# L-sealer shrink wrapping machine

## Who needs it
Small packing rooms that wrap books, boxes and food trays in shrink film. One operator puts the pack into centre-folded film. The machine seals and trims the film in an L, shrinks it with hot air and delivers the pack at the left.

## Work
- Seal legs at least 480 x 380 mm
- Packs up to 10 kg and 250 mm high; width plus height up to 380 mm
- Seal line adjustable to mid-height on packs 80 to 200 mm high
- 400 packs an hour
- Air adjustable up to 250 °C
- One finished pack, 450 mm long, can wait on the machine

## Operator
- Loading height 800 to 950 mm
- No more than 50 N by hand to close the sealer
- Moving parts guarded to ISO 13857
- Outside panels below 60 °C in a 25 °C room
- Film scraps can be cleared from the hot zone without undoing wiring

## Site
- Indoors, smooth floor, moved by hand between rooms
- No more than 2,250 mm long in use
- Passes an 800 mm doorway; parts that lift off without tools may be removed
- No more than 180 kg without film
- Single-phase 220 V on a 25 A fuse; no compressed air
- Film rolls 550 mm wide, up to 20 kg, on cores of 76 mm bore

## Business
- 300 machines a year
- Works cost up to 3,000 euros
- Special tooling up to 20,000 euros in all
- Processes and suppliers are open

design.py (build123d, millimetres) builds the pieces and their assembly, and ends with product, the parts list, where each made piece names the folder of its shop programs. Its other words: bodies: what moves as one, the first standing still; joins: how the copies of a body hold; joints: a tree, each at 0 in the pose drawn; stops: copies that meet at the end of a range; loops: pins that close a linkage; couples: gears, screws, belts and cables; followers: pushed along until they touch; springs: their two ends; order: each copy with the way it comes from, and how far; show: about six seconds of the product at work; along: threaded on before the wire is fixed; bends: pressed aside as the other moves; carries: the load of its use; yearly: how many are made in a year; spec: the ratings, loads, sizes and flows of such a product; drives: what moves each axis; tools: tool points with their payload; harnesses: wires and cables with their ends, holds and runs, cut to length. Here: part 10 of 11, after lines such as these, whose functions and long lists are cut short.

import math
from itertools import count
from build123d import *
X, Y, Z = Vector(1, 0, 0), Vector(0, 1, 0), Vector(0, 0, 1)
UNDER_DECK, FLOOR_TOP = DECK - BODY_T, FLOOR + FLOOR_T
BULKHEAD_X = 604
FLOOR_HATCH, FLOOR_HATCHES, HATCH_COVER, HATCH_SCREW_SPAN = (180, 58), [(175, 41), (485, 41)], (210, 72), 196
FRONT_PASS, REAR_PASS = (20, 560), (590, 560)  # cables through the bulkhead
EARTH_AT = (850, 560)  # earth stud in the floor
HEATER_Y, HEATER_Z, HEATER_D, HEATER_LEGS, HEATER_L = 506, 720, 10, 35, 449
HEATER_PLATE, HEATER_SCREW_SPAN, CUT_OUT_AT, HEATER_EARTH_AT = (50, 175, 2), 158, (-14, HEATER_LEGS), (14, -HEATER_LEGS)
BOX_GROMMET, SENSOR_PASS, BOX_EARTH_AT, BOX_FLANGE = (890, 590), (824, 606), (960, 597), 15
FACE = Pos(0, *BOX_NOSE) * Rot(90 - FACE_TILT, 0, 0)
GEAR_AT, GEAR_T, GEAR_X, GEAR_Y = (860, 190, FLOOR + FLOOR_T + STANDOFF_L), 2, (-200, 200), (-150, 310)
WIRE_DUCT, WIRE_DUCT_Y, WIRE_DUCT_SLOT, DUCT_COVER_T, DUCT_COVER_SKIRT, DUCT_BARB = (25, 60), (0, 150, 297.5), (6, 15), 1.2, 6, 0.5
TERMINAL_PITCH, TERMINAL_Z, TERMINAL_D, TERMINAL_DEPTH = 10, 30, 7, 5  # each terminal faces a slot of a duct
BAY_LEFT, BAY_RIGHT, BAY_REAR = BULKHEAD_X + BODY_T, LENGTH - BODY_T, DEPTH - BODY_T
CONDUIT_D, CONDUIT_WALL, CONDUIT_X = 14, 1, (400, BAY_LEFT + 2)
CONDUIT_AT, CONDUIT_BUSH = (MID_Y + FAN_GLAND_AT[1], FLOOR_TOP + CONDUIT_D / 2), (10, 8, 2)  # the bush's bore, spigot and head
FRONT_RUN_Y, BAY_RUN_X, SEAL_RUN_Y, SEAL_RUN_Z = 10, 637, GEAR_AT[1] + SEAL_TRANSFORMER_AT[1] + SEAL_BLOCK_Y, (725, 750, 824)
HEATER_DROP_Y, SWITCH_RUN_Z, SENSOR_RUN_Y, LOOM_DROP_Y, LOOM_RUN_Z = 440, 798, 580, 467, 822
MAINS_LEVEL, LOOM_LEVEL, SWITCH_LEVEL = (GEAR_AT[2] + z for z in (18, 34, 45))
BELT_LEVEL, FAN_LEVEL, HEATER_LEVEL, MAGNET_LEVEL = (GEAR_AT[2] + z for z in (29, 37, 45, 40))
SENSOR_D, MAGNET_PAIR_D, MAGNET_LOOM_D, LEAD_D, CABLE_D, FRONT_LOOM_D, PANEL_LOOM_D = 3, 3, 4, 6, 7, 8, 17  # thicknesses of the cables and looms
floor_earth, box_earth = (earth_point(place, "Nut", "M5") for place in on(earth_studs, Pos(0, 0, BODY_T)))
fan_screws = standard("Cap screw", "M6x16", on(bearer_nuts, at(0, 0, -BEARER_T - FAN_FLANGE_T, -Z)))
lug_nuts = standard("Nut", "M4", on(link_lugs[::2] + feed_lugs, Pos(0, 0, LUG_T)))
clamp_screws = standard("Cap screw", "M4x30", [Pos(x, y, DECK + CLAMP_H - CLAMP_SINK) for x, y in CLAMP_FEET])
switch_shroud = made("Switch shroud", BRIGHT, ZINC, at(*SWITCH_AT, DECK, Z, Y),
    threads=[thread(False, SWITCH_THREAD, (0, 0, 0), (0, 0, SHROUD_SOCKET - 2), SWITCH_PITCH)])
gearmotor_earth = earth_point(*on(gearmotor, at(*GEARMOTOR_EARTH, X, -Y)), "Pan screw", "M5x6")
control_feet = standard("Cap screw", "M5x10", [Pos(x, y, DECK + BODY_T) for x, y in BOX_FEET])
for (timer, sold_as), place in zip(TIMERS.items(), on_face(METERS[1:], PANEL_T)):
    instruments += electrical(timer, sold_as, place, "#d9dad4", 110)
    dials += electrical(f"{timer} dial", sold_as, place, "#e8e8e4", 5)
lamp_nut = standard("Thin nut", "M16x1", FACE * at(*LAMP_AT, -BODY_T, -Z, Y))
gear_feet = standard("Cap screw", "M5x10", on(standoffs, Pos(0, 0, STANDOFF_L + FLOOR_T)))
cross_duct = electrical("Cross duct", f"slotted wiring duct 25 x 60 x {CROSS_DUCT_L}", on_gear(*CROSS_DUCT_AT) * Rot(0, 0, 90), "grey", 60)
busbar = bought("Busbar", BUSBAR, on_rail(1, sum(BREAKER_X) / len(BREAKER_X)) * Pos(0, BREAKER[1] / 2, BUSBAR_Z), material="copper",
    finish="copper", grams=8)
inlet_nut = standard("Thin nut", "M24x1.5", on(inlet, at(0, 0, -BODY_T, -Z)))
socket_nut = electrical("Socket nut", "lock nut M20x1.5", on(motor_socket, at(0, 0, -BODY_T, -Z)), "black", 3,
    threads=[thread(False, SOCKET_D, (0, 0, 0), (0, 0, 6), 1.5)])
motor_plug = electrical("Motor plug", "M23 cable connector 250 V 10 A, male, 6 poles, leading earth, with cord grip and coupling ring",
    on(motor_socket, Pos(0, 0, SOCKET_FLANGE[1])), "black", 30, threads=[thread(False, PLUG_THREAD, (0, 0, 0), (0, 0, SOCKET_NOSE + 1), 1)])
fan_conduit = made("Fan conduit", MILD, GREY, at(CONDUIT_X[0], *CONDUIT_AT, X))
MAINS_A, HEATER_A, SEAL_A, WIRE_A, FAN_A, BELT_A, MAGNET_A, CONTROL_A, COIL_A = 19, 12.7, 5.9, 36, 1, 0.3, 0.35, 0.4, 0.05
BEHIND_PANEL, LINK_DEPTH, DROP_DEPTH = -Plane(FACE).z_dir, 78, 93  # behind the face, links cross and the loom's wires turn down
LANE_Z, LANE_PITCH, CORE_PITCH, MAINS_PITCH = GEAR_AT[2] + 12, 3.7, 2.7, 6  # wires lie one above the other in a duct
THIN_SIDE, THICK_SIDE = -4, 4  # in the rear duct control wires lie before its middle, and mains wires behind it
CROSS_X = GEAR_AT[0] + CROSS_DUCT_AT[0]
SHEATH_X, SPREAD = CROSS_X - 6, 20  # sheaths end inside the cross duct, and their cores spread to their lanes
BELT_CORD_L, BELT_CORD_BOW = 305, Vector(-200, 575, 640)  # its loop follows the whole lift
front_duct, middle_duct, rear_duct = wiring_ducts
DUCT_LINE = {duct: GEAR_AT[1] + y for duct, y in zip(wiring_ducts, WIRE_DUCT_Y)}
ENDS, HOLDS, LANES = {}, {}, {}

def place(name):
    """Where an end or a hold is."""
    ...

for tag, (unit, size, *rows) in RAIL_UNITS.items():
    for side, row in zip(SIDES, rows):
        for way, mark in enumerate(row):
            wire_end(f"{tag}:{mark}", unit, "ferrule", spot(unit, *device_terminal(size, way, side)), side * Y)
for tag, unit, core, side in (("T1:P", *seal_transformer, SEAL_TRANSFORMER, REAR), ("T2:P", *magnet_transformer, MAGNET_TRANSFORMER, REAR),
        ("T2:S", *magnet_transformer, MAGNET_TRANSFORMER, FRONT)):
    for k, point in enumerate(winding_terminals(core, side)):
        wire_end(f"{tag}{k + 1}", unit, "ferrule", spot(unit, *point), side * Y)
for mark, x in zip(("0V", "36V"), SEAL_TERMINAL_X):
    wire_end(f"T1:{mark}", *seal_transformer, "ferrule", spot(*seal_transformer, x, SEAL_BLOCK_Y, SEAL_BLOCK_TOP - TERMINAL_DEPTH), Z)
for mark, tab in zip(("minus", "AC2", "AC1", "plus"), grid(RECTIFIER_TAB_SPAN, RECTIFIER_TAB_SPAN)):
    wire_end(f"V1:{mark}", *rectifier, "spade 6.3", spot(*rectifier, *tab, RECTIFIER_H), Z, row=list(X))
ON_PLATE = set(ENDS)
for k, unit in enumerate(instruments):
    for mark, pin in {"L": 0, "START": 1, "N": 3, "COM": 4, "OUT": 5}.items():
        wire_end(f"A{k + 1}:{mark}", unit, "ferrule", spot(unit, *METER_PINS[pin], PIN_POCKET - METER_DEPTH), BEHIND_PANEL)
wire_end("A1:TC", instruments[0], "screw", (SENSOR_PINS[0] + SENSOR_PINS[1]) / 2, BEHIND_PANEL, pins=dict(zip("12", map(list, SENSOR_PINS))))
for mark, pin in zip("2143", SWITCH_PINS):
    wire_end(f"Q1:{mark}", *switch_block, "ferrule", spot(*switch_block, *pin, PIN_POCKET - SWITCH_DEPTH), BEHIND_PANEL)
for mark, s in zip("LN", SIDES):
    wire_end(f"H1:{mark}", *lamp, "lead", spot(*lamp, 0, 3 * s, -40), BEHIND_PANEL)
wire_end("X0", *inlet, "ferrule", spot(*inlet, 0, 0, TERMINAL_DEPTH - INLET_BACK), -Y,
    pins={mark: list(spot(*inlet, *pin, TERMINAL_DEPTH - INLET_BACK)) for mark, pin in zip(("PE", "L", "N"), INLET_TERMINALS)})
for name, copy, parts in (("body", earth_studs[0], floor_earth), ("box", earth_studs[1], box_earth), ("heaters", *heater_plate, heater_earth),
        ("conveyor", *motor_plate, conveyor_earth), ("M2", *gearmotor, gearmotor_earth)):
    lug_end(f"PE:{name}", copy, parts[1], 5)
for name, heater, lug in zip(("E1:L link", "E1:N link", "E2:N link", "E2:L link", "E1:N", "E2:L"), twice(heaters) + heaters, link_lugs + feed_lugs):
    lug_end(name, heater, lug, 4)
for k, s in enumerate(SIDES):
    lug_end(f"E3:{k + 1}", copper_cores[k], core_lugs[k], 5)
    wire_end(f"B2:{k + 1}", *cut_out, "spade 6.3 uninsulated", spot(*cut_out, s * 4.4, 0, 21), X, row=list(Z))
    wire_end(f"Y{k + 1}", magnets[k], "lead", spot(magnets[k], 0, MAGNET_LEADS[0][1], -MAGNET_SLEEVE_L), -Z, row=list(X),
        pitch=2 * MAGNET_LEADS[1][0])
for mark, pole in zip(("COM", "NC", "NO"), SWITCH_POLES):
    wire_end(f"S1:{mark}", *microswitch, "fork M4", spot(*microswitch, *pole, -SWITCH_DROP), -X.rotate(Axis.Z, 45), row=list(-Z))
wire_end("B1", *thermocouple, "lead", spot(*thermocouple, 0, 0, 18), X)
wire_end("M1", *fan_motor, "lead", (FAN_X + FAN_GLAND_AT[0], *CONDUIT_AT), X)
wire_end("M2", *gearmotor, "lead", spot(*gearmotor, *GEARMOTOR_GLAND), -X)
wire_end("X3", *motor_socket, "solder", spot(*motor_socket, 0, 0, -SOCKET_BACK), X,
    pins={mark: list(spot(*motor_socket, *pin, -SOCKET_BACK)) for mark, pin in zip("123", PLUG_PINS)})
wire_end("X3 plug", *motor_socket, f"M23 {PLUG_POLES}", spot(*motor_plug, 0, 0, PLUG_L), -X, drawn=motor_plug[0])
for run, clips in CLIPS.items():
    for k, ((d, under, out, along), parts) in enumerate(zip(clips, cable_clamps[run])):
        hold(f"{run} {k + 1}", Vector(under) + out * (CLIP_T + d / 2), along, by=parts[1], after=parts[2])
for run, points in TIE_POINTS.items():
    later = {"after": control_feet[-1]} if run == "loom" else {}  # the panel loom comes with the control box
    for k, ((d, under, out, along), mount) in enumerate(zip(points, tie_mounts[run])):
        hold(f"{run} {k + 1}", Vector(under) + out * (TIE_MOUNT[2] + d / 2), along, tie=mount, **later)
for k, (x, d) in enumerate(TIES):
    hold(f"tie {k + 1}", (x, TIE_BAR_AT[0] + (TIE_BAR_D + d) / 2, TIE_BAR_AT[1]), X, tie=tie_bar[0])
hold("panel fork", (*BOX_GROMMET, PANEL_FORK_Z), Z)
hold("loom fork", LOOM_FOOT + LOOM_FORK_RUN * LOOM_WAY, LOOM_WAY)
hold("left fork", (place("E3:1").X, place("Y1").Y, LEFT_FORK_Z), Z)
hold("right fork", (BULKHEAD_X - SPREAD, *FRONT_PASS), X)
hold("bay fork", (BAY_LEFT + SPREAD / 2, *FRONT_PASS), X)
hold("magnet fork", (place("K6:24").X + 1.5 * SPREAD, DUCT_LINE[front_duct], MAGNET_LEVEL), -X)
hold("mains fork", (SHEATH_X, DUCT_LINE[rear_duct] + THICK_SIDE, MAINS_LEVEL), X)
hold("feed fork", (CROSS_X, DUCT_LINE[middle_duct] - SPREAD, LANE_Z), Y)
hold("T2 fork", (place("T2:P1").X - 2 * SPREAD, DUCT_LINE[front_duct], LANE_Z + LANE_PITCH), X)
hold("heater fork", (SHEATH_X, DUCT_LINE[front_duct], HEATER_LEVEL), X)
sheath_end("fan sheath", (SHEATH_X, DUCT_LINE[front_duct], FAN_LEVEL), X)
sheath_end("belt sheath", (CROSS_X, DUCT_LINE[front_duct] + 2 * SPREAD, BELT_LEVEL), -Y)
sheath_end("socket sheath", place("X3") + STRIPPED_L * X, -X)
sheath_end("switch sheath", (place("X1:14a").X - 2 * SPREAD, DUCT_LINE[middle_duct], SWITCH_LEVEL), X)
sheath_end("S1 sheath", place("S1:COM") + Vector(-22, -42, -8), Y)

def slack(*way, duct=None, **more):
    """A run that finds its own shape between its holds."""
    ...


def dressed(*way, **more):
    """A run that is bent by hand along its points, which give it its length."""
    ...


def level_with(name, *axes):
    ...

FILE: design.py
def out_of(name, distance):
    """The point straight out from an end."""
    return place(name) + Vector(ENDS[name]["out"]) * distance


def slot_x(name):
    """The slot of a duct that a terminal faces."""
    return GEAR_AT[0] + TERMINAL_PITCH * round((place(name).X - GEAR_AT[0]) / TERMINAL_PITCH)


def lane(duct, *xs):
    """The height of the lowest lane that is still free between two places of a duct."""
    low, high = sorted(xs)
    k = next(k for k in count() if all(b <= low or a >= high for a, b in LANES.get((duct, k), [])))
    LANES.setdefault((duct, k), []).append((low, high))
    return LANE_Z + k * LANE_PITCH


def along_duct(start, end, duct, x, z, side=0):
    """Into a duct at x, along it, and out through the slot in front of a terminal. A short link lies mostly outside it."""
    return dressed(start, Vector(x, DUCT_LINE[duct] + side, z), (X, slot_x(end)), end, duct=duct if abs(slot_x(end) - x) >= 100 else None)


def linked(start, end, duct):
    return along_duct(start, end, duct, slot_x(start), lane(duct, slot_x(start), slot_x(end)))


def to_cross_duct(start):
    """From a terminal along the middle duct, and round the corner."""
    return dressed(start, Vector(slot_x(start), DUCT_LINE[middle_duct], lane(middle_duct, CROSS_X, slot_x(start))), (X, CROSS_X), "feed fork")


def tails(start, ends, duct, x, pitch=CORE_PITCH, side=0):
    """Where a sheath or cover ends, its wires spread to lanes one above the other, and go on singly to their terminals."""
    return [along_duct(start, end, duct, x, place(start).Z + (k - (len(ends) - 1) / 2) * pitch, side) for k, end in enumerate(ends)]


def behind(name, depth):
    """The point straight out from a terminal on the panel, at this depth behind the face."""
    return out_of(name, depth - (place(name) - FACE.position).dot(BEHIND_PANEL))


def lead(net, start, end, kind, amps=0):
    return [net, *[name if "." in name else f"{name}.1" for name in (start, end)], kind, round(amps, 2)]


def sheathed(kind, d, start, end, cores):
    return {"kind": kind, "d": d, "from": start, "to": end, "cores": [[net, f"{k}", f"{k}", *rest] for k, (net, *rest) in enumerate(cores, 1)]}


def stripped(sheath, ends, cores):
    """A silicone cable's cores, from the end of its sheath to their terminals."""
    return [lead(net, f"{sheath}.{k}", end, f"0.75 mm2 silicone {colour}", amps) for k, (end, (net, colour, amps)) in enumerate(zip(ends, cores), 1)]


def harness(name, after, runs, wires=(), cables=(), on_bench=False):
    """Tails that go to the switchgear wait until its plate is screwed down."""
    used = dict.fromkeys(stop for run in runs for stop in run["via"] if isinstance(stop, str))
    ends = {end: {**ENDS[end], **({"after": gear_feet[-1]} if end in ON_PLATE and not on_bench else {})} for end in used if end in ENDS}
    return {"name": name, "after": after, "ends": ends, "holds": {stop: HOLDS[stop] for stop in used if stop in HOLDS}, "runs": runs,
        "wires": list(wires), "cables": list(cables)}


def chain(net, kind, amps, *ends):
    return [(net, a, b, kind, amps) for a, b in zip(ends, ends[1:])]


CONTROL, NEUTRAL = "0.75 mm2 red", "0.75 mm2 blue"

# The switchgear plate, wired on the bench
T2_FEEDS = [("LC", "F4:2", "T2:P1", CONTROL, 0.14), ("N1", "K1:A2", "T2:P2", NEUTRAL, 0.14)]
MIDDLE_LINKS = [
    ("PE", "X1:5a", "X2:4b", "2.5 mm2 green-yellow", 0),
    ("LH", "F1:2", "K1:1", "2.5 mm2 brown", HEATER_A), ("N1", "X1:8a", "K1:3", "2.5 mm2 blue", HEATER_A),
    ("LS", "F2:2", "K2:1", "1.5 mm2 brown", SEAL_A), ("N1", "X1:9a", "K2:3", "1.5 mm2 blue", SEAL_A),
    ("LM", "F3:2", "K3:1", "0.75 mm2 brown", FAN_A + BELT_A), ("N1", "X1:11a", "K3:3", NEUTRAL, FAN_A),
    ("LM", "K3:1", "K4:1", "0.75 mm2 brown", BELT_A), ("N1", "X1:10a", "K4:3", NEUTRAL, BELT_A),
    *chain("LC", CONTROL, CONTROL_A, "F4:2", "K5:15", "X1:13a"),
    *chain("N1", NEUTRAL, CONTROL_A, "X1:12a", *[f"K{k}:A2" for k in range(6, 0, -1)]),
    ("HEAT", "X1:15a", "K1:A1", CONTROL, COIL_A), ("SEAL", "X1:16a", "K2:A1", CONTROL, COIL_A),
    *chain("SHRINK", CONTROL, COIL_A, "X1:17a", "K6:A1", "K5:A1"),
    ("FAN", "K5:18", "K3:A1", CONTROL, COIL_A), ("BELT", "X1:18a", "K4:A1", CONTROL, COIL_A),
]
FRONT_LINKS = [("SEAL_L", "K2:2", "T1:P1", "1.5 mm2 brown", SEAL_A), ("SEAL_N", "K2:4", "T1:P2", "1.5 mm2 blue", SEAL_A)]
RECTIFIER_LINKS = [(net, a, b, f"0.75 mm2 {colour}", 2 * MAGNET_A) for net, a, b, colour in (
    ("24AC1", "T2:S1", "V1:AC1", "grey"), ("24AC2", "T2:S2", "V1:AC2", "grey"),
    ("0V", "V1:minus", "K6:11", "white"), ("+24V", "V1:plus", "K6:21", "violet"))]
AC_RUN_Y, AC_RUN_X, AC_ARCH_Z, DC_ARCH_Z, DC_LEVEL_Y = (52, 58), 958, 604, 612, 160
switchgear = harness("Switchgear", busbar[0], [
    *[to_cross_duct(a) for _, a, *_ in T2_FEEDS],
    dressed("feed fork", (Y, DUCT_LINE[front_duct]), "T2 fork", cover="twisted", duct=front_duct),
    *tails("T2 fork", ["T2:P1", "T2:P2"], front_duct, place("T2 fork").X + SPREAD),
    *[linked(a, b, middle_duct) for _, a, b, *_ in sorted(MIDDLE_LINKS, key=lambda link: min(map(slot_x, link[1:3])))],
    *[along_duct(a, b, front_duct, slot_x(a), LANE_Z + k * LANE_PITCH) for k, (_, a, b, *_) in enumerate(FRONT_LINKS, 2)],
    dressed("V1:AC1", (Z, AC_ARCH_Z), (Y, AC_RUN_Y[0]), Vector(place("T2:S1").X, AC_RUN_Y[0], place("T2:S1").Z), "T2:S1"),
    dressed("V1:AC2", (Z, AC_ARCH_Z), (X, AC_RUN_X), (Y, AC_RUN_Y[1]), Vector(place("T2:S2").X, AC_RUN_Y[1], place("T2:S2").Z), "T2:S2"),
    *[dressed(a, (Z, DC_ARCH_Z), Vector(place(b).X, DC_LEVEL_Y, place(b).Z), b) for _, a, b, *_ in RECTIFIER_LINKS[2:]],
], [lead(*link) for link in T2_FEEDS + MIDDLE_LINKS + FRONT_LINKS + RECTIFIER_LINKS], on_bench=True)

# The inlet goes in with its tails on. The body's earth wire crosses the rear duct under the loom's wires.
INLET_TAILS = [(net, f"X0.{net}", end, f"6 mm2 {colour}", amps)
    for net, end, colour, amps in (("PE", "X1:5b", "green-yellow", 0), ("N", "X1:3b", "blue", MAINS_A), ("L", "X1:1b", "brown", MAINS_A))]
EARTH_CROSSING = [Vector(EARTH_AT[0], DUCT_LINE[rear_duct] + y, MAINS_LEVEL + 4) for y in (22, -12)]
mains_tails = harness("Mains tails", inlet_nut[0], [
    slack("X0", 120, "mains fork", cover="sleeve"),
    *tails("mains fork", [tail[2] for tail in INLET_TAILS], rear_duct, SHEATH_X + SPREAD, MAINS_PITCH, THICK_SIDE),
], [lead(*tail) for tail in INLET_TAILS])
body_bond = harness("Body earth", floor_earth[-1], [dressed("PE:body", out_of("PE:body", 10), *EARTH_CROSSING, out_of("X1:6b", 15), "X1:6b")],
    [lead("PE", "PE:body", "X1:6b", "6 mm2 green-yellow")])

# The control box is wired on the bench. Its loom goes down through the deck and along the bay's right wall into the rear duct.
THICK_WIRES = [
    ("N1", "Q1:4", "X1:8b", "6 mm2 blue", MAINS_A), ("PE", "PE:box", "X1:7b", "6 mm2 green-yellow", 0), ("N", "Q1:3", "X1:4b", "6 mm2 blue", MAINS_A),
    ("L", "Q1:1", "X1:2b", "6 mm2 brown", MAINS_A), ("L1", "Q1:2", "F1:1", "6 mm2 black", MAINS_A),
]
THIN_WIRES = [
    ("N1", "A4:N", "X1:9b", NEUTRAL, COIL_A), *[(net, a, f"X1:{way}b", CONTROL, amps) for way, (net, a, amps) in enumerate((
        ("LC", "A4:L", COIL_A), ("LC", "A1:L", 2 * COIL_A), ("HEAT", "A1:OUT", COIL_A), ("SEAL", "A2:OUT", COIL_A), ("SHRINK", "A3:OUT", COIL_A),
        ("BELT", "A4:OUT", COIL_A), ("SHUT", "A2:L", 3 * COIL_A), ("OPEN", "A4:COM", COIL_A)), 13)],
]
PANEL_LINKS = (chain("N1", NEUTRAL, COIL_A, "A4:N", "A3:N", "A2:N", "A1:N", "H1:N") + chain("LC", CONTROL, COIL_A, "A1:L", "H1:L")
    + chain("SHUT", CONTROL, 2 * COIL_A, "A2:L", "A3:L", "A4:START"))
TIED = {"tie 1": ("Q1:1", "Q1:2", "Q1:3", "Q1:4"), "tie 2": ("A1:L",), "tie 3": ("A3:OUT",), "tie 4": ("A4:L", "A4:N", "A4:COM", "A4:OUT")}
BOX_EARTH_ARCH = (922, 894)  # where the earth wire rises from its stud, and how high
panel_loom = harness("Panel loom", lamp_nut[0], [
    *[dressed(a, behind(a, LINK_DEPTH), behind(b, LINK_DEPTH), b) for _, a, b, *_ in PANEL_LINKS],
    *[dressed(end, behind(end, DROP_DEPTH), *level_with(tie, Z), tie) for tie, ends in TIED.items() for end in ends],
    *[dressed(end, behind(end, DROP_DEPTH), place("panel fork") + 50 * Z, "panel fork") for end in ("A1:OUT", "A2:L", "A2:OUT")],
    dressed("tie 1", "tie 2"), slack("tie 2", 66, "panel fork"), dressed("tie 4", "tie 3"), slack("tie 3", 75, "panel fork"),
    dressed("PE:box", (X, BOX_EARTH_ARCH[0]), (Z, BOX_EARTH_ARCH[1]), Vector(*BOX_GROMMET, BOX_EARTH_ARCH[1]), "panel fork"),
    slack("panel fork", 140, Vector(*BOX_GROMMET, UNDER_DECK), "loom 1", 135, "loom 2", 120, "loom 3", cover="spiral"),
    dressed("loom 3", "loom 4", cover="spiral"),
    slack("loom 4", 92, "loom fork", cover="spiral"),
    *tails("loom fork", [link[2] for link in THICK_WIRES], rear_duct, place("loom fork").X - 2 * SPREAD, MAINS_PITCH, THICK_SIDE),
    *tails("loom fork", [link[2] for link in THIN_WIRES], rear_duct, place("loom fork").X - 1.5 * SPREAD, side=THIN_SIDE),
], [lead(*link) for link in THICK_WIRES + THIN_WIRES + PANEL_LINKS])

# Heaters: the links stay on them when they are drawn out
HEATER_WIRES = [(net, a, b, f"2.5 mm2 PTFE {colour}", amps) for net, a, b, colour, amps in (
    ("PE", "X2:4a", "PE:heaters", "green-yellow", 0), ("HEAT_L", "K1:2", "B2:1", "brown", HEATER_A), ("HEAT_N", "K1:4", "E1:N", "blue", HEATER_A),
    ("HEAT_L2", "B2:2", "E2:L", "brown", HEATER_A), ("HEAT_L2", "E2:L link", "E1:L link", "brown", HEATER_A / 2),
    ("HEAT_N", "E1:N link", "E2:N link", "blue", HEATER_A / 2))]
CUT_OUT_TURN_X, FEED_TURN_Y, HEATER_LINK_Y = 645, 476, (545, 535)
HEATER_GATHER = Vector(place("heater 1").X, HEATER_DROP_Y, place("PE:heaters").Z)
OUT_OF_WINDOW = Vector(BAY_LEFT + 7, HEATER_Y - HEATER_PLATE[0] / 2, HEATER_GATHER.Z)  # the earth wire keeps off the bulkhead's edge
heater_loom = harness("Heater loom", lug_nuts[-1], [
    *[dressed(f"E1:{pole} link", (Y, y), *level_with(f"E2:{pole} link", Z), f"E2:{pole} link") for pole, y in zip("LN", HEATER_LINK_Y)],
    dressed("B2:2", (X, CUT_OUT_TURN_X), *level_with("E2:L", Z), (Y, FEED_TURN_Y), *level_with("E2:L", X), "E2:L"),
    dressed("B2:1", (X, CUT_OUT_TURN_X), (Y, HEATER_DROP_Y), HEATER_GATHER + 30 * Z, "heater 1"),
    dressed("E1:N", (Y, HEATER_DROP_Y), HEATER_GATHER - 10 * Z, "heater 1"),
    dressed("PE:heaters", out_of("PE:heaters", 6), OUT_OF_WINDOW, HEATER_GATHER, "heater 1"),
    slack("heater 1", 88, "heater 2", 121, "heater 3", 105, "heater fork", cover="white braid"),
    *tails("heater fork", [link[1] for link in HEATER_WIRES[:3]], front_duct, SHEATH_X + SPREAD),
], [lead(*link) for link in HEATER_WIRES])

# The front seal lead and the left magnet's leads share a sleeve along the foot of the front wall, where the air is coolest.
# In the bay the magnets' leads go round the switchgear plate, away from the mains wires, and enter the front duct at its right end.
# Both seal leads hang slack under their lugs, so that the cores slide freely as the wire grows.
SEAL_LEAD = "6 mm2 silicone black"
front_loom = harness("Front loom", clamp_screws[1], [
    slack("E3:1", 115, "left fork", cover="braid"),
    slack("Y1", 110, "left fork", 97, "front 1", 142, "front 2", cover="sleeve"),
    dressed("front 2", "front 3", "front 4", (X, FLOOR_HATCHES[1][0]), place("right fork") - 30 * X, "right fork", cover="sleeve"),
    slack("Y2", 77, "magnet 1", 121, "magnet 2", 115, place("right fork") + Vector(-15, 0, 25), "right fork", cover="sleeve"),
    dressed("right fork", "bay fork", cover="sleeve"),
    slack("bay fork", 58, "riser 1", 145, "riser 2", cover="braid"),
    dressed("riser 2", (Z, SEAL_RUN_Z[0]), *level_with("T1:0V", X), "T1:0V", cover="braid"),
    slack("bay fork", 128, "24 V 1", 146, "24 V 2", 146, "24 V 3", 118, "24 V 4", 108, "magnet fork", cover="sleeve"),
    *tails("magnet fork", ["K6:14", "K6:24"], front_duct, place("magnet fork").X - SPREAD),
], [lead("WIRE_0V", "E3:1", "T1:0V", SEAL_LEAD, WIRE_A)] + [lead(net, f"{magnet}.{pin}", end, f"0.5 mm2 PTFE {colour}", MAGNET_A)
    for magnet in ("Y1", "Y2") for net, pin, end, colour in (("HOLD-", 1, "K6:14", "black"), ("HOLD+", 2, "K6:24", "red"))])
rear_seal_lead = harness("Rear seal lead", clamp_screws[-1], [
    slack("E3:2", 148, "seal 1", 111, "seal 2", 135, "seal 3", cover="braid"),
    dressed("seal 3", *level_with("T1:36V", Y, X), "T1:36V", cover="braid"),
], [lead("WIRE_36V", "E3:2", "T1:36V", SEAL_LEAD, WIRE_A)])

# Motors
SILICONE_CABLE = "3x0.75 silicone cable"
FAN_CORES, BELT_CORES = ([(f"{motor}_L", "brown", amps), (f"{motor}_N", "blue", amps), ("PE", "green-yellow", 0)]
    for motor, amps in (("FAN", FAN_A), ("BELT", BELT_A)))
FAN_TERMINALS, BELT_TERMINALS = ("K3:2", "K3:4", "X2:3a"), ("K4:2", "K4:4", "X2:2a")
fan_cable = harness("Fan cable", fan_screws[-1], [
    slack("M1", 305, *[Vector(x, *CONDUIT_AT) for x in CONDUIT_X], "fan 1", duct=fan_conduit[0]),
    slack("fan 1", 135, "fan sheath"),
    *tails("fan sheath", FAN_TERMINALS, front_duct, SHEATH_X + SPREAD),
], stripped("fan sheath", FAN_TERMINALS, FAN_CORES), [sheathed(SILICONE_CABLE, CABLE_D, "M1", "fan sheath", FAN_CORES)])
belt_cable = harness("Belt cable", socket_nut[0], [
    dressed("X3", "socket sheath", cover="shrink"),
    slack("socket sheath", 81, "belt 1", 141, "belt 2", 141, "belt 3", 141, "belt 4"),
    dressed("belt 4", place("belt 4") + 15 * X, Vector(BULKHEAD_X - 15, *REAR_PASS), (X, CROSS_X),
        Vector(CROSS_X, DUCT_LINE[rear_duct] + WIRE_DUCT[0], BELT_LEVEL), "belt sheath", duct=cross_duct[0]),
    *tails("belt sheath", BELT_TERMINALS, front_duct, CROSS_X),
], stripped("belt sheath", BELT_TERMINALS, BELT_CORES) + stripped("socket sheath", ("X3.1", "X3.2", "X3.3"), BELT_CORES),
    [sheathed(SILICONE_CABLE, CABLE_D, "socket sheath", "belt sheath", BELT_CORES)])
belt_cord = harness("Belt cord", motor_plug[0], [slack("M2", BELT_CORD_L, BELT_CORD_BOW, "X3 plug")],
    cables=[sheathed("3x0.75 flex cable", CABLE_D, "M2", "X3 plug", BELT_CORES)])
conveyor_bond = harness("Conveyor bond", gearmotor_earth[-1],
    [dressed("PE:conveyor", out_of("PE:conveyor", 18), out_of("PE:M2", 18), "PE:M2")], [lead("PE", "PE:M2", "PE:conveyor", "4 mm2 green-yellow")])

# Hood switch
SWITCH_CORES = [("LC", "brown", 3 * COIL_A), ("OPEN", "grey", COIL_A), ("SHUT", "black", 3 * COIL_A)]
SWITCH_FORKS, SWITCH_TERMINALS = ("S1:COM", "S1:NC", "S1:NO"), ("X1:14a", "X1:20a", "X1:19a")

switch_cable = harness("Hood switch cable", switch_shroud[0], [
    *[dressed(fork, out_of(fork, 27 + 4 * k), "S1 sheath") for k, fork in enumerate(SWITCH_FORKS)],
    slack("S1 sheath", 75, "switch 1", 148, "switch 2"),
    dressed("switch 2", (Z, SWITCH_LEVEL), "switch sheath", duct=middle_duct),
    *tails("switch sheath", SWITCH_TERMINALS, middle_duct, place("switch sheath").X + SPREAD),
], stripped("S1 sheath", SWITCH_FORKS, SWITCH_CORES) + stripped("switch sheath", SWITCH_TERMINALS, SWITCH_CORES),
    [sheathed(SILICONE_CABLE, CABLE_D, "S1 sheath", "switch sheath", SWITCH_CORES)])

# The thermocouple's loop lets the probe be drawn out. Its screen is earthed at the probe alone.
SENSOR_TURN_X, SENSOR_RISE_X, SENSOR_RUN_Z = 670, 685, 824
sensor_lead = harness("Thermocouple lead", control_feet[-1], [
    dressed("B1", (X, SENSOR_TURN_X), (Y, SENSOR_RUN_Y), place("sensor 1") - 25 * Z, "sensor 1", (Z, SENSOR_RUN_Z), (X, SENSOR_RISE_X),
        place("sensor 2") - 15 * X, "sensor 2", place("sensor 2") + 15 * X, Vector(*SENSOR_PASS, SENSOR_RUN_Z),
        out_of("A1:TC", (SENSOR_PASS[1] - place("A1:TC").Y) / BEHIND_PANEL.Y), "A1:TC"),
], cables=[sheathed("2x0.22 screened thermocouple cable", SENSOR_D, "B1", "A1:TC", [("TC+", "green", 0), ("TC-", "white", 0)])])

harnesses = [switchgear, mains_tails, body_bond, panel_loom, heater_loom, front_loom, rear_seal_lead, fan_cable, belt_cable, belt_cord, conveyor_bond,
    switch_cable, sensor_lead]

product = {
    "name": "Chamber L-sealer and shrink wrapper with discharge conveyor",
    "yearly": 300,
